**Kick-off memo: autonomous counterbalance forklift**

Mid-size factories and contract warehouses want pallets moved between floor, conveyors and low racking on shifts for which they can't find drivers. People on foot share the aisles. We will build them an autonomous counterbalance forklift.

**Work**
- 1,400 kg at a 500 mm load centre, raised to 3,000 mm in under 30 s.
- 1.5 m/s empty and 1.0 m/s laden.
- Stops within ±10 mm of the pallet position.
- Seven hours between charges at an average draw of 1 kW. It recharges unattended, and the battery can be changed without a crane.

**Fits**
- Pallets of 800 x 1,200 and 1,000 x 1,200 mm, including EN 13698-1 Euro pallets entered from the short side.
- Fork carriage to ISO 2328 class 2A, since customers own forks.
- Lanes 1,350 mm wide and doors 2,250 mm high. Length with forks at most 2,800 mm.
- Turning radius, to the back of the body, at most 1,450 mm.
- At most 3,000 kg empty, for goods lifts.

**Surroundings and safety**
- Dry, level indoor floors.
- ISO 3691-4 for driverless trucks and ISO 22915-2 for stability.
- Staff can stop it from either side, and can move it by hand control when it is stuck.

**Business**
We plan 200 a year. It is a middle-priced product: cost matters, but a truck that stands still costs the customer more. We are an ordinary industrial truck builder. We cut, form, weld, machine and coat in house or nearby. Foundries, forges, moulders, sheet-plastic and printing shops are within reach, and the trade sells hydraulics, drives, bearings and electronics from stock.

## Design

**Balancing 1,400 kg ahead of the wheels**

1. *Tipping moment.* The fork face stands 135 mm ahead of the load axle, so that any pallet clears the wheel guards by 10 mm. The load acts at 635 mm: 1,400 x 0.635 = 889 kg m. I budget 2,300 kg for the truck, with its centre of mass about 540 mm behind the axle (an estimate): 2,300 x 0.54 = 1,240 kg m, a factor of 1.4. Adding up the pieces gives nearer 2,600 kg. I therefore use 2,300 kg for balance and 2,600 kg for wheel loads.

2. *Ballast.* Flame-cut 50 mm steel plates fill both sides of the nose, 14 long and 10 short: 14 x 49 + 10 x 30 = about 985 kg. A cast iron block needs a pattern and, being less dense, more room.

3. *Three wheels.* One wheel under the nose drives and steers, 930 mm behind the load axle. At 90° the truck turns about the middle of that axle, and the bumper's nose sweeps 1,291 mm. A steered axle limited to 60° moves the pivot 930/tan 60° = 537 mm sideways and the sweep to about 1,580 mm, which is too much. Three wheels also stand on any floor without suspension.

**Reaching 3,000 mm from under a door**

4. *Two stages.* A single stage needs uprights over 3 m tall. Two stages with chains need a stroke of (3,000 - 52)/2 = 1,474 mm and stand 2,014 mm lowered. A third stage adds weight and cost for height that we don't need. The mast doesn't tilt.

5. *Uprights.* They are S355 channels of 120 x 45 x 15 mm. The payload acts 675 mm ahead of them, and the cylinders push with twice its weight 107 mm behind them: 13.73 kN x (0.675 + 2 x 0.107) m = 12.2 kN m. Over two sections of 75,600 mm³, with the outer uprights' backs milled out, that is 81 MPa. The carriage hangs on chains 697 mm behind the payload, and its rollers stand 340 mm apart, so the payload puts 13.73 x 0.697/0.34/2 = 14.1 kN on each. Shimmed bronze pads in the roller stubs take side load.

6. *Two cylinders.* One central cylinder would bend the 20 mm head tie with 32.9 kN x 0.516 m/4 = 4.2 kN m, or 637 MPa, and so would need a deep crosshead. Two cylinders of 45 mm bore push behind the uprights instead.
   - Pressure: (2 x 1,400 + 2 x 197 + 160) kg x 9.81 = 32.9 kN over 3,181 mm² = 103 bar. At the 135 bar cut-out they give 38.6 kN after a tenth for friction.
   - Speed: 12.5 l/min over 3,181 mm² = 65 mm/s, so 131 mm/s at the forks.
   - Rod: 36 mm, with about 1,540 mm free at full stroke. Euler's load with pinned ends is 70 kN, against 16.5 kN at the rated load and 21.5 kN at the cut-out, a factor of 3.3. A 30 mm rod would hold 34 kN, a factor of only 1.6.

7. *Chains.* Each BL534 leaf chain carries (1,400 + 197) x 9.81/2 = 7.8 kN. This size breaks at 48.9 kN or more, a factor of 6. A 20 kN load cell lies between each fixed anchor's lug and the nut below it. The nut above the lug is only finger-tight, so the cell carries the chain's whole pull. As the two nuts don't clamp the lug, a 4 mm spring pin through the anchor's end keeps them from running off. The lift ends when the two cells together show (1,500 + 197) x 9.81 = 16.6 kN, which is 1,500 kg on the forks.

**One wheel that drives, steers and brakes**

8. *Traction.* A 3 kW motor stands upright on the steering axis, so its leads only twist. 9.5 N m x 26, less losses, gives 232 N m. Rolling at 2 % needs 4,000 x 9.81 x 0.02 x 0.127 = 100 N m. 3,000 rpm/26 on a 254 mm wheel is 1.5 m/s. Empty, the wheel carries 2,600 x 540/930 = 1,510 kg; gearbox and tyre are rated for 2,000 kg.

9. *Steering.* 1.27 N m x 35 x 123/20 = 273 N m, or 240 N m after losses. Turning on the spot when empty needs about 235 N m, an estimate to be tested; the 600 N m peak covers starting. A crossed roller slewing bearing carries the unit under a 25 mm shelf. The shelf is machined loose, because welding would distort the bearing's seat, and then bolted to the bay walls.

10. *Load wheels.* Laden, each takes about 17 kN on two sealed 6210 bearings. At the 50 mm journal's shoulder, 17 kN x 47.5 mm = 810 N m gives 66 MPa in 42CrMo4. With lid, rim and nut off, the wheel slides out sideways.

**Seeing and stopping among people**

11. *Sensors.* The navigation lidar sits on a tower, tilted 35° toward the nose. Two safety scanners watch the nose corners, and a third looks along the forks from the mast's foot. A pressure-sensitive edge runs round the base's nose and flanks. A camera between the forks finds the pallet, and a sensor in each tip sees contact coming. With the forks leading, speed is held to 0.3 m/s.

12. *Stops.* Each flank and the console have a stop button, and a wireless pendant has another. Any stop takes the torque off the drives and the supply from brake, contactor and lowering valve.

**Seven hours, and what has to flex**

13. *Battery.* 48 V x 200 Ah = 9.6 kWh, against 7 kWh. A 160 Ah pack would hold 7.7 kWh when new, and fall short once it had lost a tenth. Sixteen 200 Ah cells, each about 54 x 174 x 207 mm and 4 kg, stand in two layers of eight: 432 x 174 x 414 mm, inside a case of 800 x 280 x 560 mm. The 130 kg pack slides out through the right side on PTFE strips, onto a trolley. Flank contacts charge it.

14. *Hoses and leads.* The cylinders stand still, so no hose moves: one DN10 hose runs to a tee on the mast, and two DN6 hoses run on to burst valves. Carriage leads ride in a carrier over a wheel beside the left chain.

**Making 200 a year**

- Chassis, mast and carriage: plate cut by laser or flame, with sawn and bent bar, welded. Tabs and slots locate the main chassis plates. Castings would need patterns and would freeze the layout.
- Bearing seats, turntable and shelf: milled. Axles, hubs, sheaves and cylinder ends: turned.
- Barrels: honed tube, cut to length.
- Shell, deck and console: vacuum-formed ABS. One-sided tools suit 200 a year, and the shapes need draft. Injection moulds of this size don't pay back.
- Head cowl, camera hood and light strips: printed PA12.
- Bought: forks, gearbox, motors, slewing bearing, rollers, chains, power pack, battery, drives and sensors.

**Assembly and service**

1. Weld the chassis with a jig plate in the shelf's place; machine the axle seats; coat.
2. Fit the load wheels, then the shelf, and the drive unit from below.
3. Stack the long weights; fit pump and electrical plate; add the short weights and tie rods.
4. Build the mast with cylinders, chains, carriage and forks; shim it plumb and bolt it to the bulkhead.
5. Fit scanners, bumper and battery, then tower, console, shell and deck.
6. For service, the shell comes off with two screws and a pull on its magnets.

**Check against the brief**

- 1,400 kg to 3,000 mm: met by calculation, 52 + 2 x 1,474 = 3,000 mm at 103 bar, against the 135 bar cut-out. Time: 2,948/131 = 23 s against 30 s, met.
- Speeds: met nose first. Forks first it does 0.3 m/s, for safety, and so misses both speeds. That stays open: either the buyer agrees to travel nose first, or the detection ahead of the fork tips must be made good for full speed.
- ±10 mm: to be tested.
- Seven hours: met by calculation with a new battery, 9.6 kWh against 7 kWh. Once it has lost a fifth, 48 x 200 x 0.8 = 7.7 kWh is enough only if it is run right down. So seven hours with an aged pack isn't shown, and the share that its BMS lets us use has to be settled with the supplier.
- Unattended charging, and battery change without a crane: met.
- Pallets: met; the inner notches put the forks 125 to 245 mm from the middle. Carriage: met, 407 mm high.
- Width 1,194 mm, or 1,205 mm from the pendant to the far end of a 1,200 mm pallet carried crosswise, in lanes of 1,350 mm; height 2,014 mm of 2,250, length 2,496 mm of 2,800, radius 1,291 mm of 1,450: met. The hanging pendant stands 16 mm outside the bumper and can be knocked, so its holder must be set at least that much deeper into the flank.
- Mass: 2,300 to 2,600 kg against 3,000 kg, met; to be weighed.
- Stopping from either side and hand control: met.
- ISO 22915-2: to be tested. An evenly loaded 1,200 mm pallet acts at 735 mm. The pressure cut-out alone would end the lift at an estimated 1,600 to 1,800 kg, as friction varies; a 2,600 kg truck tips at about 1,910 kg, but a 2,300 kg one at about 1,690 kg. That is too close, so the load cells at the chain anchors, free of the cylinders' friction, end the lift at 1,500 kg, 190 kg below the lower figure. The weighing decides whether ballast is added.
- ISO 3691-4: to be tested. Only the drive wheel brakes, and the load lifts weight off it. With the load centre at 500 mm, a 2,300 kg truck keeps 3.7 kN there: 3.7 kN x 0.6/3,700 kg = 0.6 m/s², or 0.8 m from 1 m/s before reaction time. A 1,200 mm pallet leaves (1,240 - 1,400 x 0.735)/0.93 x 9.81 = 2.2 kN, so 1.4 m. The grip of 0.6 is a guess, and at 0.4 it takes 2.1 m: the scanners' fields are set to reach past the braking distance measured with that pallet, plus the reaction distance, before the truck drives among people.
- Steering torque is thin, 240 N m against an estimated 235, and needs proof before release; if the truck needs more, the steering motor or its gear ratio must grow. The lift rods' margin against buckling is met by calculation: 70/21.5 = 3.3 times the cut-out's thrust.
- Cost: not costed. The price of the 200 Ah pack is still to be settled.

design.py (build123d, millimetres) builds the pieces and their assembly, and ends with product, the parts list, where each made piece names the folder of its shop programs. Its other words: bodies: what moves as one, the first standing still; joins: how the copies of a body hold; joints: a tree, each at 0 in the pose drawn; stops: copies that meet at the end of a range; couples: gears, screws, belts and cables; rolls: how it runs on the floor; cables: drawn only; order: each copy with the way it comes from, and how far; show: about six seconds of the product at work; along: threaded on before the wire is fixed; carries: the load of its use; yearly: how many are made in a year; spec: the ratings, loads, sizes and flows of such a product; drives: what moves each axis; tools: tool points with their payload; unit: two parts of one bought reducer or screw. Part 1 of 5:

FILE: design.py
"""Driverless counterbalanced stacker: 1,400 kg to 3,000 mm.

x runs across the truck, y from the nose to the fork tips, z up. The origin is on the floor under the middle of the load axle.
Flat pieces are drawn in their own plane, turned and bought round pieces about their own z axis, and the covers about the truck's axes.
"""
import functools
import math

from build123d import *


# ---- Body outline
HALF_W, WALL_T = 505, 8
WALL_IN = HALF_W - WALL_T
SKIRT_TOP, SEAM_Y = 310, -830
EDGE_BREAK, WALL_BREAK = 0.3, 0.5  # on cut edges that a hand meets, and on those of the side walls
TOWER_HALF, TOWER_Y = 88, (-921, -831)

# ---- Covers
COVER_T = 3
# Shell sections from the foot over the shoulder: y and z on the centre line, z where the section's plane meets the back,
# then x and the depth behind the centre line of the crease, of the cheek's end and of the flank's start.
SHELL_ROWS = [
    (-1222, 250, 250, 276, 33, 443, 92, 489, 170),
    (-1197, 470, 470, 305, 32, 446, 91, 489, 168),
    (-1166, 685, 675, 334, 28, 450, 88, 490, 162),
    (-1124, 900, 850, 364, 19, 454, 78, 490, 148),
    (-1088, 1040, 945, 385, 15, 458, 72, 491, 134),
    (-1057, 1135, 995, 400, 13, 463, 66, 491, 120),
    (-1020, 1194, 1020, 412, 9, 468, 58, 491, 106),
    (-968, 1220, 1038, 426, 6, 472, 54, 492, 96),
    (-890, 1228, 1060, 440, 3, 478, 48, 494, 80),
    (-790, 1234, 1085, 452, 1, 486, 42, 496, 64),
]
SHELL_BACK, CREASE_BLEND = -790, 8
VENT_Z, VENT_PITCH, VENT_RIBS, VENT_OUT = 334, 39, 9, 436
VENT_TOP, VENT_FRAME, VENT_FLOOR, VENT_DEEP = VENT_Z + VENT_RIBS * VENT_PITCH, 1.5, 4.5, 6.5
VENT_IN = (326, 364)  # inner edge at the foot and at the top
SHELL_SCREW, DIMPLE_Z = (379, -886), 1223
BRACKET_Y, BUFFER_Y, MAGNET_X = -790, -816, 25
STRIP_ENDS = [(401, 947), (428, 949), (457, 1151), (430, 1149)]  # x, z of a light strip's corners
ROUT_TILT = 45  # the shell's openings are cut along this lean from the nose's axis
NOTCH = [(239, -90, 6), (242, -5), (250, 75), (257, 120), (267, 160), (279, 196), (293, 229), (305, 269), (326, 320)]  # the console's opening, seen along that lean
# Deck sections: y, top, height of the raised middle, height of the shoulder's foot
DECK_ROWS = [(-850, 1231, 23, 1176), (-640, 1218, 20, 1170), (-420, 1187, 15, 1154), (-190, 1139, 9, 1121)]
DECK_BACK, DECK_FOOT, DECK_DRAFT = -210, 1085, 1.5
DECK_SCREWS = [(x, DECK_FOOT + 18) for x in (-440, -150, 150, 440)]
CONSOLE_EDGE, CONSOLE_LEAN = (-1146, 1035), 28.5  # y, z of the face's lower edge; its lean from upright
CONSOLE_TOP, CONSOLE_HALF, CONSOLE_FOOT = 1254, 218, 962
CONSOLE_WINDOW = (180, 19, 214)  # half width, lower and upper edge along the face
CONSOLE_SCREWS = [(s * x, v) for s in (1, -1) for x, v in ((188, 29), (196, 219))]

BUTTON_X, BUTTON_V, CONSOLE_STOP_V, SCREEN_V = 151, (75, 133, 191), 43, 138  # places on the console's face
SCREEN, SCREEN_CUT, SCREEN_SCREWS = (200, 142), (172, 116), (93, 64)
PANEL_T, GUSSET_X = 4, 112
PANEL_HOLE = 22.3  # IEC 60947-5-1 mounting hole
LED_BOARD, LED_SCREW, LED_DEPTH, DIFFUSER_T = (170, 16), 78, 17, 1.5
STRIP_FLANGE, STRIP_POCKET = (232, 50, 16), (186, 20, 4)  # length, width and corner radius; both stand square to the skin, so that their rims are blunt

# ---- Chassis
BASE_Z, BASE_T = 67, 20
FLOOR = BASE_Z + BASE_T
SKIRT_PLAN, SKIRT_END = (HALF_W, -1217, 1180, 125), -997  # half width, nose, crown radius, corner radius
BASE_PLAN, BASE_BACK = (564, -1266, 1106, 85), -105
BUMPER_DEEP, BUMPER_Z, BUMPER_LEAD = 25, (54, 88), (110, -1180)
PARTITION_Y, PARTITION_T, BULKHEAD_Y, BULKHEAD_T, WALLS_TOP = -550, 10, DECK_BACK, 20, 1080
TAB, TAB_PLAY = (40, 15), 0.3  # length and depth of the tabs that locate the plates for welding, and their play a side
CROSS_TABS, BAY_TABS, BAY_END_TAB, ARM_TAB = (-250, 250), (-1110, -640), 230, -165
DOOR, DOOR_GAP, DOOR_T = (-542, -237, 170, 851), 1.5, 3
DOOR_BACK = HALF_W - DOOR_T
DOOR_SCREWS = [(DOOR[0] + 16, DOOR[3] - 28), (DOOR[1] - 26, DOOR[3] - 28)]
LATCH_AT, LATCH_CUT = (-402, 770), (88, 46)
LINTEL_T, LINTEL_H, DOOR_MAGNETS = 8, 42, [(DOOR[0] + 80, DOOR[3] - 21), (DOOR[1] - 80, DOOR[3] - 21)]
TONGUE_T, TONGUE_DROP, DOOR_LEAN = 6, 58, 6  # unscrewed and pulled off its magnets, the door leans out on its tongues by this angle
FLANK_Z, RING_Y, SIDE_LAMP_Y, SIDE_STOP_Y, EARTH_Y = 1036, (-820, -252), -695, -533, -448
TOOLING_HOLES = [(SIDE_LAMP_Y - 40, FLANK_Z), (SIDE_STOP_Y + 21, FLANK_Z)]  # hold the left wall on the router; the lamp's base and the stop button's disc cover them
EYE_T, EYE_H, EYE_OUT, EYE_HOLE, SHACKLE_PIN = 16, 50, 34, 17, 16  # lifting lugs for 2 t bow shackles
CHARGER_AT, CHARGER_SCREW, CONTACT_Z = (-725, 507), 56, 26
PENDANT_AT, HOLDER_SCREWS = (-890, 848), [(-915, 820), (-865, 820)]
BEAM_Y, BEAM_Z, BEAM_SECTION, EYE_BLOCK_T = -775, 1007, (100, 60, 4), 20
HANGER_Y, HANGER_Z, HANGER_SCREWS = BEAM_Y - BEAM_SECTION[0] / 2, 856, [(-65, BEAM_Z - 12), (-65, BEAM_Z + 12)]
PORT_D, LEAD_D = 50, 25  # holes for cable bushes; the smaller passes an M12 plug
TOWER_SEAT = BEAM_Z + BEAM_SECTION[1] / 2 + 10
SCANNER_OUT, SCANNER_ANGLE, SCANNER_TOP = 163, -37, 218
SCANNER_GUARD_X, SCANNER_GUARD_R = 8, 38  # centre and radius of the guard's round front
SCANNER_SOCKET, PLUG_L = (-32, 0, -30), 42  # M12 sockets and plugs
PAD_AT = (400, -1020)
WEIGHT_T, WEIGHT_COUNT, TRIM_COUNT, WEIGHT_RODS = 50, 7, 5, [(320, -850), (320, -1000)]
WEIGHT_TOP, TIE_ROD_L = FLOOR + (WEIGHT_COUNT + TRIM_COUNT) * WEIGHT_T, 650
BATTERY, BATTERY_FOOT, BATTERY_SCREW_X, BATTERY_STOP = (800, 280, 560), (890, 296, 6), 425, (50, 70)
RAIL_H, RAIL_T, RAIL_END, RAIL_Y, GUIDE_T = 84, 20, WALL_IN - 20, (-490, -290), 8
SLIDE_T, SLIDE_X, SLIDE_SCREWS, SLIDE_SINK = 6, (-415, 472), (-390, -130, 130, 390, 455), 10.5
BATTERY_Z = FLOOR + RAIL_H + SLIDE_T
BATTERY_Y, BATTERY_PLUG_X = sum(RAIL_Y) / 2, 300

# ---- Load wheels
WHEEL_D, WHEEL_W, WHEEL_X, HUB_D, TYRE_PRESS = 230, 95, 468, 190, 0.26
AXLE_Z = WHEEL_D / 2
ARM_X, ARM_T, AXLE_SEAT = 413, 50, 60
GUARD_R, GUARD_T, GUARD_X, GUARD_FOOT, GUARD_RIM_T = 125, 4, 576, 62, 8
GUARD_SCREWS = [(y, AXLE_Z + z) for y, z in ((-73, 73), (73, 73))]
BEARING_Z, HUB_BORE = (0, 65), 89.98  # two 6210 bearings from the hub's inner face, pressed in
AXLE_L = GUARD_X - GUARD_RIM_T - ARM_X
AXLE = [(0, -10), (74, -10), (76, -9), (76, 0), (AXLE_SEAT + 0.09, 0), (AXLE_SEAT + 0.09, 53), (59, 55), (50, 55), (50, 136), (49, 137), (42.6, 137), (42.6, 141), (45, 141), (45, AXLE_L - 1), (42.6, AXLE_L), (0, AXLE_L)]
HUB = [(92, 0), (HUB_D - 3, 0), (HUB_D + TYRE_PRESS, 3), (HUB_D + TYRE_PRESS, WHEEL_W - 1), (HUB_D - 2, WHEEL_W), (142, WHEEL_W), (138, WHEEL_W - 5), (92, WHEEL_W - 5), (HUB_BORE, WHEEL_W - 6), (HUB_BORE, 65), (80, 65), (80, 20), (HUB_BORE, 20), (HUB_BORE, 1)]
AXLE_SPACER = [(51.2, 0), (59, 0), (60, 0.5), (60, 44.5), (59, 45), (51.2, 45), (50.2, 44.5), (50.2, 0.5)]
PAD = [(19, 0), (52, 0), (60, 4), (60, 44), (58, 45), (13.5, 45), (13.5, 20), (19, 20)]

# ---- Drive unit
DRIVE_Y, DRIVE_WELL, DRIVE_D, DRIVE_W = -930, 410, 254, 100
DRIVE_Z, CHAMBER_Z = DRIVE_D / 2, DRIVE_D + 8  # the axle, and the underside of the helical stage
BAY_X, BAY_T, BAY_NOSE = 205, 20, -1150
GEARBOX_TOP, TURNTABLE_T, SHELF_Z, SHELF_T = CHAMBER_Z + 62, 20, CHAMBER_Z + 129, 25
SHELF_BOLT_X, SHELF_BOLT_Y = BAY_X + BAY_T / 2, [-1070 + 75 * k for k in range(6)]
RING_BORE, RING_PILOT, PILOT_H = 215, 297.9, 5  # the slewing bearing sits in a recess of the shelf and on a spigot of the turntable
RING_Z, RACE_TOP, SHELF_TOP = GEARBOX_TOP + TURNTABLE_T, SHELF_Z + PILOT_H, SHELF_Z + SHELF_T
MODULE, RING_TEETH, PINION_TEETH, BACKLASH = 3, 123, 20, 0.2
PINION_Y = MODULE * (RING_TEETH + PINION_TEETH) / 2
PINION_Z, PINION_W = RING_Z + 4, 36
PINION = [(23, 0), (MODULE * (PINION_TEETH + 2), 0), (MODULE * (PINION_TEETH + 2), PINION_W), (23, PINION_W), (22, PINION_W - 0.5), (22, 0.5)]
LAY_X, HELICAL_RATIO, BEVEL_RATIO = -100, 4, 6.5
MOTOR_TOP, BRAKE_H = GEARBOX_TOP + 190, 50
RIM_D, RIM_HALF = 200, DRIVE_W / 2
RIM = [(51, -20), (166, -20), (172, -RIM_HALF), (RIM_D - 3, -RIM_HALF), (RIM_D + TYRE_PRESS, 3 - RIM_HALF), (RIM_D + TYRE_PRESS, RIM_HALF - 1), (RIM_D - 2, RIM_HALF), (172, RIM_HALF), (166, -4),
       (51, -4), (50.1, -4.5), (50.1, -19.5)]
STEER_STOP = (DRIVE_Y + 33, GEARBOX_TOP + TURNTABLE_T / 2 - 1)  # y, z of the stop bolts

# ---- Mast
LIFT_HEIGHT, FORK_Z, FORK = 3000, 12, (1070, 120, 40)
LIFT_RESERVE = 20  # the forks could rise so far past the lift height, where the controller stops them
WORKING_STROKE = (LIFT_HEIGHT - FORK_Z - FORK[2]) / 2
STROKE = WORKING_STROKE + LIFT_RESERVE / 2
MAST_Y, CHANNEL = -40, (120, 45, 15)
MAST_REAR = MAST_Y - CHANNEL[0] / 2
WEB_RECESS = (66, 5)
OUTER_X, INNER_X, OUTER_Z, INNER_Z = 352, 303, (62, 2008), (70, 2014)
TIE, TIE_BACK, TIE_R, TIE_END, TIE_Z = (25, 30), -234, 60, 10, (1673, 1972)
MID_TIE_TOP = TIE_Z[0] + TIE[1]
MOUNT_Z, MOUNT_H, MOUNT_T, MOUNT_X, SHIM_T = (215, 900), 120, 20, 408, 2
MOUNT_FACE = BULKHEAD_Y + SHIM_T + MOUNT_T
MAST_CHEEK_Z = (*MOUNT_Z, FLOOR)  # the last pair is welded along the foot's ends, and leads the cylinders' thrust into the uprights
TEE_H, LIMIT_AT, SWITCH_L, SWITCH_GAP = 100, (60, MOUNT_Z[0] + MOUNT_H / 2), 90, 2  # hose tee and proximity switches
PUMP_HOSE, CYLINDER_HOSE = (17.4, 130, 80), (13.4, 100, 70)  # EN 853 1SN, DN10 and DN6: outside, smallest bend radius and straight length at a crimped end
MAST_BOLTS = [(s * MOUNT_X, z + dz) for z in MOUNT_Z for dz in (30, 90) for s in (1, -1)]
FOOT_TOP = FLOOR + 20
ROLLER_D, ROLLER_W, ROLLER_SEAT, MAST_ROLLER_Z, CARRIAGE_ROLLER_Z = 89.4, 27, 4.5, (115, 480), (120, 460)
CARRIAGE_STOP_Z = CARRIAGE_ROLLER_Z[1] + STROKE + 50
PAD_BORE, PAD_SEAT, PAD_SHIM = 28.2, 21, 2  # a side pad in each stub's end runs on the channel's web; shims under it set its play to 0.2
STUB = [(13, -CHANNEL[2]), (22.8, -CHANNEL[2]), (24.8, 1 - CHANNEL[2]), (24.8, 0), (55, 0), (55, ROLLER_SEAT - 0.5), (54, ROLLER_SEAT), (40.03, ROLLER_SEAT), (40.03, 30), (38.5, 31),
        (PAD_BORE + 1, 31), (PAD_BORE, 30.5), (PAD_BORE, PAD_SEAT), (13, PAD_SEAT)]
SIDE_PAD = [(0, 0), (PAD_BORE - 1, 0), (PAD_BORE + 0.06, 0.8), (PAD_BORE + 0.06, 10), (PAD_BORE - 1.6, 10.8), (0, 10.8)]
CHAIN_X, SHEAVE_Y, SHEAVE_Z, CHAIN_R = 212, -120, 1888, 58
ANCHOR_Y, FALL_Y = SHEAVE_Y - CHAIN_R, SHEAVE_Y + CHAIN_R
SHEAVE_BORE = 61.98  # a 3206 bearing, pressed in
SHEAVE = [(54, -16), (130, -16), (132, -15), (132, -12), (104, -12), (104, 12), (132, 12), (132, 15), (130, 16), (63, 16), (SHEAVE_BORE, 15.5), (SHEAVE_BORE, 14.15), (65, 14.15), (65, 12), (SHEAVE_BORE, 12), (SHEAVE_BORE, -12), (54, -12)]
HEAD_X, HEAD_Y, HEAD_Z, HEAD_TOP = INNER_X - CHANNEL[1], -175, 1815, 1985
ROD_BLOCK_T, ROCKER_H, KEEPER_R = 30, 8, 70  # the keepers stand 4 off the sheaves' flanges
SHEAVE_PIN = [(0, -20), (23.6, -20), (24.8, -19.4), (24.8, 0), (56, 0), (56, 26), (54, 27), (40, 27), (40, 33.5), (39, 34), (30, 34), (30, 58), (28.6, 58), (28.6, 59.6), (30, 59.6), (30, 62), (28.6, 63), (0, 63)]
CARRIER_X, CARRIER_W, CARRIER_END_Z, CARRIER_REACH = -175, 32, (1765, 300), 27
LUG_T = 20
ANCHOR_Z, ANCHOR_L = (1750, 262), (169, 85)  # shoulder and thread of the fixed and of the moving anchor
LOAD_CELL = (17, 40, 20)  # bore, outside and height; it lies between a fixed anchor's lug and lower nut. The upper nut is only finger-tight, so that the cell carries the whole pull
PIN_D, PIN_L, PIN_WALL, PIN_CHAMFER, PIN_SLOT = 4, 30, 0.8, 0.75, 0.48  # ISO 8752 spring pins, which keep the anchors' nuts from running off
GUIDE_WHEEL = [(21.2, -19.8), (116, -19.8), (118, -19), (118, -16.5), (100, -16.5), (100, 16.5), (118, 16.5), (118, 19), (116, 19.8), (21.2, 19.8), (20.2, 19.3), (20.2, -19.3)]
CARRIER_SCREWS = [(9, 0), (-9, 0)]
CYLINDER_AT, BORE, BARREL_D, ROD_D = (305, -147), 45, 55, 36
COLLAR_D, GLAND_THREAD, PISTON_SEAL = 62, 50, (30, 10)  # the thread's pitch is 1.5; the seal's bore and height
BARREL_TUBE = "cylinder tube EN 10305-1 E355+SR, bought honed to H8 and Ra 0.4"
BARREL_MOUTH, COLLAR_BORE, VENT_H = (BORE + 0.8, 1.5), BORE + 2.8, 21  # the piston's seal passes the vent untouched, and is led into the barrel by two cones
CYLINDER_BASE_H, PORT_H, PORT_FACE, PORT_SPOT, PORT_SEAL_T = 40, 18, 24, 27, 1.5  # ISO 9974 port M14 x 1.5, spot faced for a bonded seal
OIL_GROOVE = (10, 6)  # across the base's top: it leads the oil from the inlet round the piston that rests there
PORT_Z = FOOT_TOP + PORT_H
BARREL_Z, COLLAR_Z, GLAND_Z, PISTON_Z = (FOOT_TOP + CYLINDER_BASE_H, 1725), 1715, 1775, FOOT_TOP + CYLINDER_BASE_H + 10
PISTON_L = GLAND_Z - 34 - STROKE - PISTON_Z  # the piston's neck meets the gland at full stroke
CYLINDER_BASE = [(0, -15), (28.4, -15), (29.8, -14.3), (29.8, 0), (BARREL_D - 1, 0), (BARREL_D, 0.5), (BARREL_D, CYLINDER_BASE_H), (BORE - 0.2, CYLINDER_BASE_H), (BORE - 0.2, CYLINDER_BASE_H + 9),
                 (BORE - 2, CYLINDER_BASE_H + 10), (0, CYLINDER_BASE_H + 10)]
COLLAR = [(BARREL_D + 0.2, 0), (COLLAR_D - 1, 0), (COLLAR_D, 0.5), (COLLAR_D, 59.5), (COLLAR_D - 1, 60), (GLAND_THREAD, 60), (GLAND_THREAD, 40), (GLAND_THREAD + 0.6, 40), (GLAND_THREAD + 0.6, 36),
          (GLAND_THREAD - 1.6, 36), (COLLAR_BORE, 35), (COLLAR_BORE, 15), (BORE + 0.4, 10), (BARREL_D + 0.2, 10)]
GLAND_PILOT = COLLAR_BORE - 0.2
GLAND = [(ROD_D + 1.6, -34), (GLAND_PILOT - 1, -34), (GLAND_PILOT, -33), (GLAND_PILOT, -20), (GLAND_THREAD, -19), (GLAND_THREAD, -4), (GLAND_PILOT, -4), (GLAND_PILOT, 0), (COLLAR_D, 0), (COLLAR_D, 9), (COLLAR_D - 2, 10), (ROD_D + 8, 10), (ROD_D + 8, 4),
         (ROD_D + 0.6, 4), (ROD_D + 0.6, -20), (ROD_D + 3, -20), (ROD_D + 3, -30), (ROD_D + 0.6, -30), (ROD_D + 0.6, -33.5)]
PISTON = [(0, 0), (28, 0), (30, 2), (30, 6.4), (28.6, 6.4), (28.6, 8), (PISTON_SEAL[0], 8), (PISTON_SEAL[0], 8.2 + PISTON_SEAL[1]), (BORE - 0.3, 8.2 + PISTON_SEAL[1]),
          (BORE - 0.3, 25), (BORE - 3, 25), (BORE - 3, 35), (BORE - 0.3, 35), (BORE - 0.3, 42), (ROD_D + 6, 46), (ROD_D + 6, PISTON_L), (13, PISTON_L), (13, PISTON_L + 4), (16, PISTON_L + 4), (16, PISTON_L + 21), (13, PISTON_L + 22.5), (0, PISTON_L + 22.5)]
STRAP_Z, STRAP_BORE, SADDLE_T, SADDLE_TAB = 1638, BARREL_D + 12, 15, 30  # a soft ring in the strap lets the barrel follow the inner mast by 3 each way
U_BOLT_R = STRAP_BORE / 2 + 4
MAST_PAD_X, SWITCH_SCREWS = 196, [(-25, TIE_BACK + TIE[0] / 2), (25, TIE_BACK + TIE[0] / 2)]
INNER_TIE_Z, INNER_TIE_H = (150, 920), 140  # only the lower tie passes the mast switch, which is on while the forks are under 300

# ---- Carriage and forks: ISO 2328 class 2A, 407 high with 16 mm lips
LOAD_FACE = GUARD_R + 10  # of forks and backrest: a pallet of any width stays clear of the load wheels and their guards
BAR_HALF, BAR_T, BAR_H, BAR_Z, LIP = 390, 30, 110, (88, 495), (16, 13)
FORK_X, FORK_BACK, FORK_TOP, HEEL_R, TIP_L = 285, LOAD_FACE - FORK[2], 530, 45, 130
BAR_Y = FORK_BACK - BAR_T
WIRE_X, WIRE_Y, WIRE_Z = 115, BAR_Y - 15, 410  # the draw wire runs from the mast's foot to the carriage
WIRE_SCREWS = [(WIRE_X + x, WIRE_Y - 25) for x in (48, -48)]
BLADE_L, TIP_RISE, TIP_HOLES, GROOVE = FORK[2] + FORK[0] - TIP_L, 11, (36, 10), 12
TIP_Z, TIP_SENSOR, TIP_LEAD = 25, (16, 6, 36), BLADE_L - 16  # the sensor's counterbore, its depth and the thread's length; where its lead crosses to the groove
NOTCH_X, NOTCH_W, NOTCH_DEEP = [s * x for s in (1, -1) for x in (FORK_X, FORK_X - 50, FORK_X - 100)], 7, 7  # the innermost set the forks for an EN 13698-1 Euro pallet
CHEEK_X, CARRIAGE_LUG_Z, HOOK_T, LOCK_Y = 234, 215, 28, 10
CHEEK_RELIEF = 36  # off the cheeks' lower front corners, so that the forks' lower hooks slide past
BACKREST_W, BACKREST_T, BACKREST_R, BACKREST_CROSS = 40, 8, 50, 626
BACKREST_Y = LOAD_FACE - BACKREST_W / 2
BACKREST = [(BAR_HALF + 8 + BACKREST_T / 2, 392), (BAR_HALF + 8 + BACKREST_T / 2, 505), (468, 592), (468, 922)]
BACKREST_SCREWS = [(BAR_Y + BAR_T / 2, 410), (BAR_Y + BAR_T / 2, 460)]
PALLET_CAMERA_Z, JUNCTION_Z = 330, 250
FORK_SCANNER_AT = (0, 15, 160)  # its beam, 70 above the floor, passes over the lowered forks and under the lower bar
HOOP_HALF, HOOP_T = 42, 4  # the hoop that it hangs in

# ---- Tower
TOWER_TOP, TOWER_T, TOWER_FOOT_T = 1818, 3, 8
TOWER_MID = sum(TOWER_Y) / 2
TOWER_SCREWS = [(s * 108, TOWER_MID + dy) for s in (1, -1) for dy in (-35, 35)]
LAMP_AT, CAMERA_HOLE_Z, CAMERA_Z, CAMERA_DIP, CAMERA_PLUG, HOOD_FOOT = (-884, 1760), 1783, 1745, 25, 14, 7
LIDAR_AT, LIDAR_TILT, COWL_HALF, COWL_TOP, COWL_MOUTH = (-950, 1930), 35, 105, 1968, 1862
COWL_SCREWS, COWL_HOLES = [(-905, 1836), (-850, 1836)], [(-945, 1922), (-965, 1908), (-962, 1888)]

# ---- Electrics and pump
PLATE_T, PLATE = 6, (-215, 465, 610, 1050)
PLATE_Y = PARTITION_Y - PARTITION_T - PLATE_T
PLATE_SCREWS = [(x, z) for x in (PLATE[0] + 14, PLATE[1] - 14) for z in (PLATE[2] + 14, 885)]
# Units on the plate: x, z, width, height, depth
UNITS = {"Vehicle controller": (-75, 970, 220, 110, 55), "Safety controller": (135, 970, 130, 110, 80), "Ethernet switch": (255, 970, 50, 110, 70),
         "Pump drive": (-125, 790, 150, 130, 65), "Traction drive": (80, 790, 150, 130, 65), "Steering drive": (230, 790, 90, 130, 45),
         "Converter": (375, 790, 130, 90, 45), "Contactor": (130, 660, 70, 46, 70), "Main fuse": (245, 660, 90, 30, 35), "Sounder": (385, 665, 60, 50, 40),
         "Converter fuse": (322, 660, 44, 30, 35), "Steering fuse": (40, 660, 44, 30, 35), "Precharge relay": (-35, 660, 70, 46, 40), "Radio receiver": (-135, 660, 90, 46, 40)}
BOARD_AT, BOARD, BOARD_SCREW, STANDOFF_H = (380, 970), (120, 90), (55, 40), 10
PUMP_AT, PUMP_SCREWS, PUMP_FLANGE, PRESSURE_PORT = (-355, -655, 790), (40, 32), 55, (70, -25, 32)
BOARD_PLUGS = {**{name: (x, 35) for name, x in (("safety", -38), ("controllers", -22), ("logic", 6), ("supply", 38))},
               **{name: (11 * k - 44, -37) for k, name in enumerate(("valve", "brake", "contactor", "tower lamps", "strips", "left lamp", "sounder", "fan", "right lamp"))}}
FAN_AT, FAN_D, FAN_SCREW, FAN_GUARD_T = (-80, 520), 120, 52.5, 2
POWER_PORT, HOSE_PORT, MAST_PORT = (-22, 790), (-245, 822), (-175, 800)  # x, z of the ways through partition and bulkhead


# ======== Modelling helpers
X, Y, Z = Vector(1, 0, 0), Vector(0, 1, 0), Vector(0, 0, 1)
ADD, CUT, KEEP = Mode.ADD, Mode.SUBTRACT, Mode.INTERSECT
SIDES = (1, -1)
UPWARD = (Align.CENTER, Align.CENTER, Align.MIN)


def block(x0, x1, y0, y1, z0, z1, mode=ADD):
    with Locations((min(x0, x1), min(y0, y1), min(z0, z1))):
        Box(abs(x1 - x0), abs(y1 - y0), abs(z1 - z0), align=(Align.MIN,) * 3, mode=mode)


def pins(d, spots, way, length, mode=ADD):
    with Locations(*[Plane(tuple(spot), z_dir=way) for spot in spots]):
        Cylinder(d / 2, length, align=UPWARD, mode=mode)


def holes(d, spots, way=Z, depth=100):
    """Holes from each spot along way; a hole at a screw's nominal size is tapped."""
    pins(d, spots, way, depth, CUT)


def tabs(middles, edge, way, t):
    """Tabs on the edge y = edge of a plate t thick, standing out toward way."""
    for x in middles:
        block(x - TAB[0] / 2, x + TAB[0] / 2, edge, edge + way * TAB[1], 0, t)


def slots(spots, width, length, play=TAB_PLAY):
    """Slots through a plate, for tabs of that width along x and length along y."""
    with Locations(*spots):
        Box(width + 2 * play, length + 2 * play, 100, mode=CUT)


def countersunk(d, sink, spots):
    with Locations(*spots):
        CounterSinkHole(d / 2, sink / 2, counter_sink_angle=90)


def break_ends(part, size):
    """Chamfers the edges of the lowest and the highest face; size 0 leaves the blank square."""
    if size:
        levels = part.edges().filter_by(Plane.XY).group_by(Axis.Z)
        chamfer(levels[0] + levels[-1], size)


def outline(points, plane=Plane.XY):
    """A closed figure; a third number rounds that corner."""
    with BuildSketch() as figure:
        Polygon(*[p[:2] for p in points], align=None)
        for p in points:
            if len(p) > 2:
                fillet(figure.vertices().sort_by_distance((*p[:2], 0))[0], p[2])
    face = figure.face()
    return plane * (face if face.normal_at().Z > 0 else -face)


def rectangle(x0, x1, y0, y1, r=0, plane=Plane.XY):
    return outline([(x, y, r) if r else (x, y) for x, y in ((x0, y0), (x1, y0), (x1, y1), (x0, y1))], plane)


def turned(points, mode=ADD):
    """A body of revolution about z from (diameter, z) corners."""
    revolve(outline([(d / 2, *rest) for d, *rest in points], Plane.XZ), Axis.Z, mode=mode)


def sleeve(bore, outside, z0, z1, edge=0):
    """A ring with its edges broken by edge."""
    e = edge
    points = [(bore + 2 * e, z0), (outside - 2 * e, z0), (outside, z0 + e), (outside, z1 - e), (outside - 2 * e, z1), (bore + 2 * e, z1), (bore, z1 - e), (bore, z0 + e)]
    turned(list(dict.fromkeys(points)))


def mirrored(points):
    """A figure that is symmetric about its second axis, from its right half."""
    return [*points, *[(-p[0], *p[1:]) for p in reversed(points) if p[0]]]


def both(points):
    return [(s * p[0], *p[1:]) for s in SIDES for p in points]


def grid(xs, ys, *z):
    return [(x, y, *z) for x in xs for y in ys]


def corners(x, y):
    return grid((-x, x), (-y, y))


def polar(d, angles, *z):
    return [(d / 2 * math.cos(math.radians(a)), d / 2 * math.sin(math.radians(a)), *z) for a in angles]


def ring(d, count, first=0, *z):
    return polar(d, [first + 360 * k / count for k in range(count)], *z)


def at(point, way=Z, across=None):
    """A place whose z axis points along way."""
    way = Vector(way)
    return Location(Plane(tuple(point), x_dir=across or (Y * way.X if abs(way.X) > 0.99 else X), z_dir=way))


def flat(z):
    return Location((0, 0, z))


def along(x):
    """For a piece drawn in y and z, whose thickness runs from x toward +x."""
    return at((x, 0, 0), X)


def across(y):
    """For a piece drawn in x and z, whose thickness runs from y toward the nose."""
    return at((0, y, 0), -Y)


def left_and_right(x, thickness):
    """Two copies of a piece drawn in y and z, with their inner faces at +-x."""
    return [along(x), along(-x - thickness)]


def on(place, spots, z=0, flip=False):
    """Places for screws on a placed piece, heads toward its +z (or its -z)."""
    return [place * Location((x, y, z), (180 * flip, 0, 0)) for x, y, *_ in spots]


def faceted(planes, inset):
    """The convex body behind planes (point, outward normal), each moved in by inset."""
    body = Solid.make_box(3000, 4000, 3000, Plane((-1500, -2000, -500)))
    for point, normal in planes:
        n = Vector(normal).normalized()
        body = body.split(Plane(Vector(point) - n * inset, z_dir=n), Keep.BOTTOM)
    return body


def inset_corner(a, b, c, sideways, deep):
    """The corner b of the outline a, b, c, moved to the left of the way round."""
    n1, n2 = (Vector(p[1] - q[1], q[0] - p[0]).normalized() for p, q in ((a, b), (b, c)))
    move = (n1 + n2) / (1 + n1.dot(n2))
    return b[0] + sideways * move.X, b[1] + deep * move.Y


def folded(path, t, r, plane=Plane.XY):
    """The section of a folded sheet that lies t thick to the left of path; r is the inside radius."""
    near, far = [], []
    for k, b in enumerate(path):
        a = path[k - 1] if k else (2 * b[0] - path[1][0], 2 * b[1] - path[1][1])
        c = path[k + 1] if k < len(path) - 1 else (2 * b[0] - a[0], 2 * b[1] - a[1])
        turn = (b[0] - a[0]) * (c[1] - b[1]) - (b[1] - a[1]) * (c[0] - b[0])
        bent = 0 < k < len(path) - 1
        near.append((*b, *[r + t * (turn > 0)] * bent))
        far.append((*inset_corner(a, b, c, t, t), *[r + t * (turn < 0)] * bent))
    return outline(near + far[::-1], plane)


def even(rows, count):
    """Rows at even steps along their first two columns, on curves that pass through the given rows and never overshoot them."""
    steps = [math.dist(a[:2], b[:2]) for a, b in zip(rows, rows[1:])]
    rates = [[(v - u) / h for u, v in zip(a, b)] for a, b, h in zip(rows, rows[1:], steps)]
    slopes = [rates[0], *([2 * p * q / (p + q) if p * q > 0 else 0 for p, q in zip(a, b)] for a, b in zip(rates, rates[1:])), rates[-1]]
    out = []
    for i in range(count):
        s, k = i * sum(steps) / (count - 1), 0
        while k < len(steps) - 1 and s > steps[k]:
            s, k = s - steps[k], k + 1
        t, h = s / steps[k], steps[k]
        out.append([(1 + 2 * t) * (1 - t) ** 2 * a + t * (1 - t) ** 2 * h * p + t * t * (3 - 2 * t) * b + t * t * (t - 1) * h * q
                    for a, b, p, q in zip(rows[k], rows[k + 1], slopes[k], slopes[k + 1])])
    return out


# Bolt circles of the drive unit, and other places that two pieces share
INNER_RING_BOLTS, OUTER_RING_BOLTS = ring(255, 8, 22.5), ring(330, 8, 22.5)
GEARBOX_BOLTS, MOTOR_BOLTS = polar(260, (60, 90, 120, 240, 270, 300)), ring(180, 4, 45)
BRAKE_BOLTS, WHEEL_BOLTS, LIDAR_BOLTS = ring(112, 3, 90), ring(90, 5), ring(73, 4, 45)
SHELF_BOLTS = both([(SHELF_BOLT_X, y - DRIVE_Y) for y in SHELF_BOLT_Y])
SCANNER_SCREWS = grid((-20, 6), (-24, 24))
ZERO_SWITCH, ANTENNAS = (0, -196), both([(135, TOWER_MID - 85)])


# ======== Covers
ROUT_PLANE = Plane((0, 0, 0), x_dir=X, z_dir=(-Y).rotate(Axis.X, -ROUT_TILT))
FACE = at((0, *CONSOLE_EDGE), (-Y).rotate(Axis.X, -CONSOLE_LEAN))  # the console's face: x across, y up the slope
DECK_PLACE = Location((0, DECK_BACK, DECK_FOOT), (-DECK_DRAFT, 0, 0))  # the deck leans on its tool, so that its upright back has draft
FINE_ROWS = even(SHELL_ROWS, 200)


@functools.cache
def shell_loft(inset=0):
    """The smooth nose as a solid, smaller all round by inset."""
    rows, sections = even(SHELL_ROWS, 44), []
    for k, (y, z, z_back, *marks) in enumerate(rows):
        crease, cheek, flank = marks[0:2], marks[2:4], marks[4:6]
        before, after = rows[max(k - 1, 0)], rows[min(k + 1, len(rows) - 1)]
        back = Vector(0, SHELL_BACK - y, z_back - z)
        deep = inset / back.normalized().cross(Vector(0, after[0] - before[0], after[1] - before[1]).normalized()).length
        a = inset_corner((0, -crease[1]), crease, cheek, inset, deep)
        b = inset_corner(crease, cheek, (2 * cheek[0] - crease[0], 2 * cheek[1] - crease[1]), inset, deep)
        c, d = (flank[0] - inset, flank[1] + inset / 4), (WALL_IN - 0.5 - inset, back.length)
        inward, onward = ((Vector(*p) - Vector(*crease)).normalized() for p in ((0, -crease[1]), cheek))
        blend = CREASE_BLEND - inset * math.tan(math.radians(onward.get_angle(-inward)) / 2)
        start, end = (tuple(Vector(*a) + way * blend)[:2] for way in (inward, onward))
        with BuildLine() as section:
            ThreePointArc((-start[0], start[1]), (0, deep), start)
            for s in SIDES:
                Bezier(*[(s * u, v) for u, v in (start, a, end)])
                front = Line((s * end[0], end[1]), (s * b[0], b[1]))
                side = Line((s * c[0], c[1]), (s * d[0], d[1]))
                reach = (side @ 0 - front @ 1).length / 3
                Bezier(front @ 1, front @ 1 + (front % 1) * reach, side @ 0 - (side % 0) * reach, side @ 0)
            Line(d, (-d[0], d[1]))
        sections.append(Plane((0, y, z), x_dir=X, z_dir=X.cross(back)) * section.wire())
    return Solid.make_loft(sections)


@functools.cache
def on_shell(x, z):
    """The point of the nose's skin at x and z, and its outward normal."""
    return min(shell_loft().find_intersection_points(Axis((x, -1400, z), Y)), key=lambda hit: hit[0].Y)


def ease(t):
    t = min(max(t, 0), 1)
    return t * t * (3 - 2 * t)


def vent_depth(edge, z):
    """The depth of a vent at a distance from its nearer side: a shallow frame, and in it a ribbed recess. Its edges are rounded for the forming tool."""
    end, phase = min(z - VENT_Z, VENT_TOP - z), (z - VENT_Z) / VENT_PITCH % 1
    rib = ease(phase / 0.58) * ease((1 - phase) / 0.42) * (end > 0)
    return min(VENT_FRAME, (edge + 18) / 6, (end + 16) / 6) + (VENT_FLOOR + VENT_DEEP * rib) * ease((edge + 10) / 17) * ease((end + 11) / 11)


def vent(inset):
    """What the right vent takes out of the cheek, grown by inset."""
    ball = [(u, v, math.sqrt(inset ** 2 - u * u - v * v)) for u, v in grid(*[[inset * k / 6 for k in range(-4, 5)]] * 2)] if inset else [(0, 0, 0)]
    edges, rows = [*range(-24, 13, 2), 16, 22, 30], []
    for z in (VENT_Z + k * VENT_PITCH / 15 for k in range(-9, 15 * VENT_RIBS + 10)):
        a, b = cheek_point(VENT_IN[0] + (VENT_IN[1] - VENT_IN[0]) * (z - VENT_Z) / (VENT_TOP - VENT_Z), z), cheek_point(VENT_OUT, z)
        way = (b - a).normalized()
        sunk = [Z.cross(way) * max(vent_depth(edge + u, z + v) + w for u, v, w in ball) for edge in edges]
        rows.append([a + way * edge + down for edge, down in zip(edges, sunk)] + [b - way * edge + down for edge, down in zip(edges, sunk)][::-1])
    return Solid.extrude(Face.make_surface_from_array_of_points(rows, tol=0.06), (0, -40, 0))


def cheek_point(x, z):
    """The point at x and z on the right cheek, below the shoulder."""
    a, b = next(pair for pair in zip(FINE_ROWS, FINE_ROWS[1:]) if pair[1][1] > z)
    y, _, _, x0, d0, x1, d1, *_ = (u + (v - u) * (z - a[1]) / (b[1] - a[1]) for u, v in zip(a, b))
    return Vector(x, y + d0 + (d1 - d0) * (x - x0) / (x1 - x0), z)


@functools.cache
def shell_body(inset=0):
    with BuildPart() as body:
        add(shell_loft(inset))
        recess = vent(inset)
        add([recess, recess.mirror(Plane.YZ)], mode=CUT, clean=False)
        for x, y in both([SHELL_SCREW]):  # scoops for the two screws, open toward the nose for the draw
            for z, r in ((DIMPLE_Z - inset, 9), (DIMPLE_Z + 12 - inset, 60)):
                with BuildSketch(Plane((x, y - 70, z))):
                    SlotCenterToCenter(140, 2 * r, rotation=90)
            loft(mode=CUT)
    return body.part


def strip_figure(grow=0, side=1):
    """A light strip's outline as seen along the router's axis."""
    seen = [ROUT_PLANE.to_local_coords(on_shell(x, z)[0]) for x, z in STRIP_ENDS]
    points = [(p.X, p.Y) for p in seen]
    return [(side * x, y, 4.5 + grow) for x, y in (inset_corner(points[k - 1], points[k], points[(k + 1) % 4], -grow, -grow) for k in range(4))]


def make_shell():
    with BuildPart() as p:
        add(shell_body())
        block(-600, 600, -1300, SEAM_Y, SKIRT_TOP + 0.5, 1300, KEEP)
        add(shell_body(COVER_T), mode=CUT)
        for figure in (mirrored(NOTCH), strip_figure(), strip_figure(side=-1)):
            extrude(outline(figure, ROUT_PLANE.offset(1330)), 400, mode=CUT)
        holes(6.6, both([(*SHELL_SCREW, DIMPLE_Z + 1)]), -Z, 10)
    return p.part


@functools.cache
def console_body(inset=0):
    y, z = CONSOLE_EDGE
    planes = [((0, y, z), FACE.z_axis.direction), ((0, y, z), (0, -0.79, -0.61)), ((0, SEAM_Y, CONSOLE_TOP + 1), (0, -0.035, 1)),
              ((0, SEAM_Y + 40, 0), Y), ((0, 0, CONSOLE_FOOT - 40), -Z)]
    planes += [((s * CONSOLE_HALF, y, z), (s * 0.95, -0.3, 0.02)) for s in SIDES]
    planes += [((s * 238, -1042, CONSOLE_TOP - 16), (s * 0.68, -0.19, 0.7)) for s in SIDES]
    return faceted(planes, 8).offset_3d(None, 8 - inset)


def console_window():
    half, low, high = CONSOLE_WINDOW
    return mirrored([(half - 6, low, 4.5), (half, high - 14, 4.5), (half - 14, high, 4.5)])


def make_console():
    with BuildPart() as p:
        add(console_body())
        block(-600, 600, -1300, SEAM_Y, CONSOLE_FOOT, 1300, KEEP)
        add(console_body(COVER_T), mode=CUT)
        extrude(outline(console_window(), Plane(FACE)), 10, both=True, mode=CUT)
        extrude(rectangle(-TOWER_HALF - 2, TOWER_HALF + 2, TOWER_Y[0] - 2, SEAM_Y + 20, 4.5, Plane.XY.offset(CONSOLE_TOP - 20)), 30, mode=CUT)
        holes(4.5, [place.position for place in on(FACE, CONSOLE_SCREWS, 1)], -FACE.z_axis.direction, 5)
    return p.part


@functools.cache
def deck_body(inset=0):
    sections = []
    for y, top, middle, shoulder in even(DECK_ROWS, 8):
        half = [(0, top + middle), (285, top + middle), (320, top), (450, top - 1), (WALL_IN - 4, shoulder), (WALL_IN - 0.6, DECK_FOOT - 20), (WALL_IN, DECK_FOOT - 40)]
        inside = [inset_corner(half[k + 1], half[k], half[k - 1], inset, inset) for k in range(1, 6)]
        rounded = [(*p, r) for p, r in zip(inside, (30 - inset, 30 + inset, 14 - inset, 14 - inset))]
        sections.append(outline(mirrored(rounded + inside[4:]), Plane.XZ.offset(-y)).outer_wire())
    with BuildPart() as body:
        add(Solid.make_loft(sections))
        block(-600, 600, -900, DECK_BACK + COVER_T - inset, 1000, 1300, KEEP)
        fillet([e for e in body.faces().sort_by(Axis.Y)[-1].edges() if e.center().Z > DECK_FOOT - 10], 9 - inset)
    return DECK_PLACE.inverse() * body.part


def make_deck():
    with BuildPart() as p:
        add(deck_body())
        block(-600, 600, SEAM_Y + 1.5 - DECK_BACK, 10, 0, 300, KEEP)
        add(deck_body(COVER_T), mode=CUT)
        holes(6.6, [(DECK_PLACE.inverse() * Location((x, DECK_BACK - 1, z))).position for x, z in DECK_SCREWS], Y.rotate(Axis.X, DECK_DRAFT), 5)
    return p.part


def strip_place(side=1):
    """The LED board's place behind a light strip: x along the strip, z out through it."""
    (x0, z0), (x1, z1) = ([(a + b) / 2 for a, b in zip(*pair)] for pair in (STRIP_ENDS[:2], STRIP_ENDS[2:]))
    low, high = on_shell(x0, z0)[0], on_shell(x1, z1)[0]
    middle, out = on_shell((x0 + x1) / 2, (z0 + z1) / 2)
    up = (high - low).normalized()
    out = (out - up * out.dot(up)).normalized()
    middle -= ROUT_PLANE.z_dir * (4 / ROUT_PLANE.z_dir.dot(out)) + out * (LED_DEPTH - 4)
    point, way, length = (Vector(side * v.X, v.Y, v.Z) for v in (middle, out, up))
    return at(point, way, length)


@functools.cache
def make_right_light_strip():
    """A diffuser that fills the shell's window, thin enough to glow, with a flange behind it and two bosses for its board."""
    seat, window = Plane(strip_place()), Solid.extrude(outline(strip_figure(-0.5), ROUT_PLANE.offset(1330)), ROUT_PLANE.z_dir * 300)
    flange, pocket = (Solid.extrude(rectangle(-l / 2, l / 2, -w / 2, w / 2, r, seat), seat.z_dir * 2 * LED_DEPTH) for l, w, r in (STRIP_FLANGE, STRIP_POCKET))
    with BuildPart() as p:
        add(flange - shell_loft(6))
        add(shell_loft(COVER_T + 0.1), mode=KEEP)
        add((window & shell_loft()) - shell_loft(5))
        add(pocket & shell_loft(DIFFUSER_T), mode=CUT)
        for x, y, d in ((-LED_SCREW, 0, 7), (LED_SCREW, 0, 7), (0, 5, 4)):  # the middle post backs the board at its plug
            add(Solid.make_cylinder(d / 2, LED_DEPTH, Plane(strip_place() * Location((x, y, 1.6)))) & shell_loft(DIFFUSER_T / 2))
        holes(2.3, [place.position for place in on(strip_place(), grid((-LED_SCREW, LED_SCREW), (0,)))], strip_place().z_axis.direction, 10.5)
    return p.part


def make_left_light_strip():
    with BuildPart() as p:
        add(make_right_light_strip().mirror(Plane.YZ))
    return p.part


def make_shell_foot():  # its magnets hold the shell's lower edge to the drive shelf
    z = SHELF_Z + SHELF_T / 2
    with BuildPart() as p:
        block(-45, 45, BAY_NOSE - 80, BAY_NOSE, z - 14, z + 14)
        add(shell_loft(COVER_T + 0.1), mode=KEEP)
        extrude(rectangle(-39, 39, BAY_NOSE - 43, BAY_NOSE - 15, 6, Plane.XY.offset(z)), 14, both=True, mode=CUT)
        holes(20.2, both([(MAGNET_X, BAY_NOSE, z)]), -Y, 10)
    return p.part


def circuit_board(size, spots):
    with BuildPart() as p:
        extrude(rectangle(-size[0] / 2, size[0] / 2, -size[1] / 2, size[1] / 2, 2), 1.6)
        holes(3.2, spots)
    return p.part


def make_led_board():
    return circuit_board(LED_BOARD, grid((-LED_SCREW, LED_SCREW), (0,)))


def make_output_board():
    return circuit_board(BOARD, corners(*BOARD_SCREW))


def make_console_bezel():
    with BuildPart() as p:
        extrude(outline(mirrored([(204, 9, 6), (222, 208, 6), (201, 231, 6)])), 3)
        extrude(outline(console_window()), 3, mode=CUT)
        holes(4.5, CONSOLE_SCREWS)
    return p.part


def make_console_panel():
    with BuildPart() as p:
        extrude(rectangle(-205, 205, 11, 227, 5), PANEL_T)
        extrude(rectangle(-SCREEN_CUT[0] / 2, SCREEN_CUT[0] / 2, SCREEN_V - SCREEN_CUT[1] / 2, SCREEN_V + SCREEN_CUT[1] / 2, 2), PANEL_T, mode=CUT)
        holes(3.4, [(x, SCREEN_V + y) for x, y in corners(*SCREEN_SCREWS)])
        holes(PANEL_HOLE, [*grid((-BUTTON_X, BUTTON_X), BUTTON_V), (0, CONSOLE_STOP_V)])
        holes(4, CONSOLE_SCREWS)
    return p.part


# ======== Chassis: one weldment
def plan(half, nose, crown, corner, back, grow=0):
    """The right half of a nose outline from the back: flank, corner, a short flat, crown."""
    slope = math.asin((half - corner - 14) / (crown - corner))
    half, nose, crown, corner = half + grow, nose - grow, crown + grow, corner + grow
    apex = nose - crown * (1 / math.cos(slope) - 1)
    return [(half, back), (half, apex + half * math.tan(slope), corner), (0, apex, crown)]


def scanner_place(side):
    """On top of a corner scanner, x pointing out of the skirt."""
    (x, y, r), apex = plan(*SKIRT_PLAN, 0)[1:]
    centre = Vector(x - r, y + r * math.tan(math.pi / 4 - math.atan2(y - apex[1], x) / 2), SCANNER_TOP)
    out = X.rotate(Axis.Z, SCANNER_ANGLE)
    point = centre + out * SCANNER_OUT
    return at((side * point.X, point.Y, point.Z), Z, Vector(side * out.X, out.Y, 0))

def make_base_plate():
    with BuildPart() as p:
        extrude(outline(mirrored([(ARM_X + ARM_T + 2, BASE_BACK), (ARM_X + ARM_T + 2, -GUARD_R), *plan(*BASE_PLAN, -GUARD_R)])), BASE_T)
        holes(DRIVE_WELL, [(0, DRIVE_Y)])
        holes(20, both(WEIGHT_RODS))
        holes(12, both([PAD_AT]))
        holes(LEAD_D, [BUMPER_LEAD])
        slots(grid(CROSS_TABS, [BULKHEAD_Y - BULKHEAD_T / 2]), TAB[0], BULKHEAD_T)
        slots(grid(CROSS_TABS, RAIL_Y), TAB[0], RAIL_T)
        slots(both(grid([BAY_X + BAY_T / 2], BAY_TABS)), BAY_T, TAB[0])
        slots(both([(ARM_X + ARM_T / 2, ARM_TAB)]), ARM_T, TAB[0], 1)
    return p.part


def make_skirt(edge=EDGE_BREAK):
    with BuildPart() as p:
        extrude(outline(mirrored(plan(*SKIRT_PLAN, SKIRT_END))), SKIRT_TOP - FLOOR)
        extrude(outline(mirrored(plan(*SKIRT_PLAN, SKIRT_END + 1, -WALL_T))), SKIRT_TOP - FLOOR, mode=CUT)
        if edge:
            chamfer(p.edges().group_by(Axis.Z)[-1] + p.edges().filter_by(Axis.Z).group_by(Axis.Y)[-1], edge)
        for place in map(scanner_place, SIDES):  # the scanners' cables
            holes(LEAD_D, [(flat(-FLOOR) * place * Location(SCANNER_SOCKET)).position], -place.x_axis.direction, 25)
    return p.part


def side_wall():
    with BuildPart() as p:
        with BuildSketch():
            with BuildLine():
                Polyline((-GUARD_R, AXLE_Z), (-GUARD_R, FLOOR), (SKIRT_END, FLOOR), (SKIRT_END, SKIRT_TOP))
                ThreePointArc((SKIRT_END, SKIRT_TOP), (-964, 680), (-917, 1090))
                ThreePointArc((-917, 1090), (-894, 1149), (-836, 1176))
                ThreePointArc((-836, 1176), (-520, 1162), (-193, 1123))
                ThreePointArc((-193, 1123), (-88, 740), (0, AXLE_Z + GUARD_R))
                RadiusArc((0, AXLE_Z + GUARD_R), (-GUARD_R, AXLE_Z), -GUARD_R)
            make_face()
        extrude(amount=WALL_T, dir=Z)
        slots(grid(RING_Y, [FLANK_Z]), EYE_T, TAB[0])
        holes(PANEL_HOLE, grid((SIDE_LAMP_Y, SIDE_STOP_Y), [FLANK_Z]))
    return p.part


def make_left_wall():  # rings, lamp and stop button as on the right
    with BuildPart() as p:
        add(side_wall())
        holes(4.5, TOOLING_HOLES)
    return p.part


def make_right_wall():
    y, z = CHARGER_AT
    with BuildPart() as p:
        add(side_wall())
        extrude(rectangle(*DOOR, 5), WALL_T, mode=CUT)
        holes(22, [(y, z + s * CONTACT_Z) for s in SIDES])
        holes(6, [(y + s * CHARGER_SCREW, z) for s in SIDES])
        holes(5, [*HOLDER_SCREWS, (EARTH_Y, FLANK_Z)])
    return p.part


def make_door():
    y, z = LATCH_AT
    with BuildPart() as p:
        extrude(rectangle(*(v + s * DOOR_GAP for v, s in zip(DOOR, SIDES * 2)), 4), DOOR_T)
        extrude(rectangle(y - LATCH_CUT[0] / 2, y + LATCH_CUT[0] / 2, z - LATCH_CUT[1] / 2, z + LATCH_CUT[1] / 2), DOOR_T, mode=CUT)
        holes(5.5, DOOR_SCREWS)
    return p.part


def make_door_lintel():  # lies in the top of the opening, behind the door
    with BuildPart() as p:
        extrude(rectangle(DOOR[0] + TAB_PLAY, DOOR[1] - TAB_PLAY, DOOR[3] - LINTEL_H, DOOR[3], 5), LINTEL_T)
        holes(5, DOOR_SCREWS)
        holes(12.3, DOOR_MAGNETS)
    return p.part


def make_door_tongue():  # hooks over the opening's lower edge; its sloping back meets the battery rail's end when the door leans out
    z, back = DOOR[2], RAIL_END + 0.5
    with BuildPart() as p:
        extrude(outline([(DOOR_BACK, z), (WALL_IN - 0.5, z), (WALL_IN - 0.5, z - TONGUE_DROP, 3), (back + TONGUE_DROP * math.tan(math.radians(DOOR_LEAN + 0.5)), z - TONGUE_DROP, 3),
                         (back, z), (back, z + 18), (DOOR_BACK, z + 50)]), TONGUE_T)
    return p.part


def make_bulkhead():
    with BuildPart() as p:
        extrude(outline(mirrored([(WALL_IN, FLOOR), (WALL_IN, WALLS_TOP), (468, WALLS_TOP), (468, WALLS_TOP + 38)])), BULKHEAD_T)
        tabs(CROSS_TABS, FLOOR, -1, BULKHEAD_T)
        holes(16, MAST_BOLTS)
        holes(6, DECK_SCREWS)
        holes(PORT_D, [HOSE_PORT, MAST_PORT])
        holes(22, [LIMIT_AT])
        with BuildSketch():  # the cooling air leaves here
            with Locations((150, 810)), GridLocations(42, 0, 5, 1):
                SlotOverall(110, 20, rotation=90)
        extrude(amount=BULKHEAD_T, mode=CUT)
    return p.part


def make_partition():
    with BuildPart() as p:
        extrude(rectangle(-WALL_IN, WALL_IN, FLOOR, WALLS_TOP), PARTITION_T)
        slots(both([(BAY_X + BAY_T / 2, BAY_END_TAB)]), BAY_T, TAB[0])
        holes(FAN_D - 6, [FAN_AT])
        holes(4, [(FAN_AT[0] + x, FAN_AT[1] + z) for x, z in corners(FAN_SCREW, FAN_SCREW)])
        holes(PORT_D, [POWER_PORT, HOSE_PORT])
        holes(8, PLATE_SCREWS)
        holes(11, [(PUMP_AT[0] + s * PUMP_SCREWS[0], PUMP_AT[2] + PUMP_SCREWS[1]) for s in SIDES])
    return p.part


def make_bay_wall():
    with BuildPart() as p:
        extrude(rectangle(BAY_NOSE, PARTITION_Y - PARTITION_T, FLOOR, SHELF_Z), BAY_T)
        tabs(BAY_TABS, FLOOR, -1, BAY_T)
        tabs(BAY_TABS, SHELF_Z, 1, BAY_T)
        block(PARTITION_Y - PARTITION_T, PARTITION_Y - 3, BAY_END_TAB - TAB[0] / 2, BAY_END_TAB + TAB[0] / 2, 0, BAY_T)
        holes(16, [STEER_STOP])
        holes(10, grid(SHELF_BOLT_Y, [SHELF_Z], BAY_T / 2), -Y, 26)
    return p.part


def make_drive_shelf():  # machined loose and bolted onto the bay walls, whose tabs locate it and take the shear
    with BuildPart() as p:
        extrude(rectangle(-BAY_X - BAY_T - 8, BAY_X + BAY_T + 8, BAY_NOSE - DRIVE_Y, PARTITION_Y - PARTITION_T - 12 - DRIVE_Y), SHELF_T)
        slots(both([(BAY_X + BAY_T, y - DRIVE_Y) for y in BAY_TABS]), 2 * BAY_T, TAB[0])
        holes(RING_BORE, [(0, 0)])
        holes(RING_PILOT, [(0, 0)], Z, PILOT_H)
        holes(11, INNER_RING_BOLTS + SHELF_BOLTS)
        holes(70.1, [(0, PINION_Y)])
        holes(6, [(x, PINION_Y + y) for x, y in corners(36, 36)])
        holes(12, [ZERO_SWITCH])
    return p.part


def make_wheel_arm():
    r = AXLE_SEAT - 2
    with BuildPart() as p:
        extrude(outline([(BULKHEAD_Y, FLOOR), (BASE_BACK + 3, FLOOR), (BASE_BACK + 3, AXLE_Z - r), (r, AXLE_Z - r, r - 8), (r, AXLE_Z + r - 5, r - 8), (BULKHEAD_Y, 205)]), ARM_T)
        tabs([ARM_TAB], FLOOR, -1, ARM_T)
        holes(AXLE_SEAT, [(0, AXLE_Z)])
    return p.part


def arch(r, foot):
    """A round top about the load axle, with straight sides down to foot."""
    with BuildSketch() as figure:
        with BuildLine():
            ThreePointArc((r, AXLE_Z), (0, AXLE_Z + r), (-r, AXLE_Z))
            Polyline((-r, AXLE_Z), (-r, foot), (r, foot), (r, AXLE_Z))
        make_face()
    return figure.face()


def make_wheel_guard():
    with BuildPart() as p:
        extrude(arch(GUARD_R, GUARD_FOOT), GUARD_X - WALL_IN, dir=Z)
        extrude(arch(GUARD_R - GUARD_T, GUARD_FOOT - 1), GUARD_X - WALL_IN, dir=Z, mode=CUT)
    return p.part
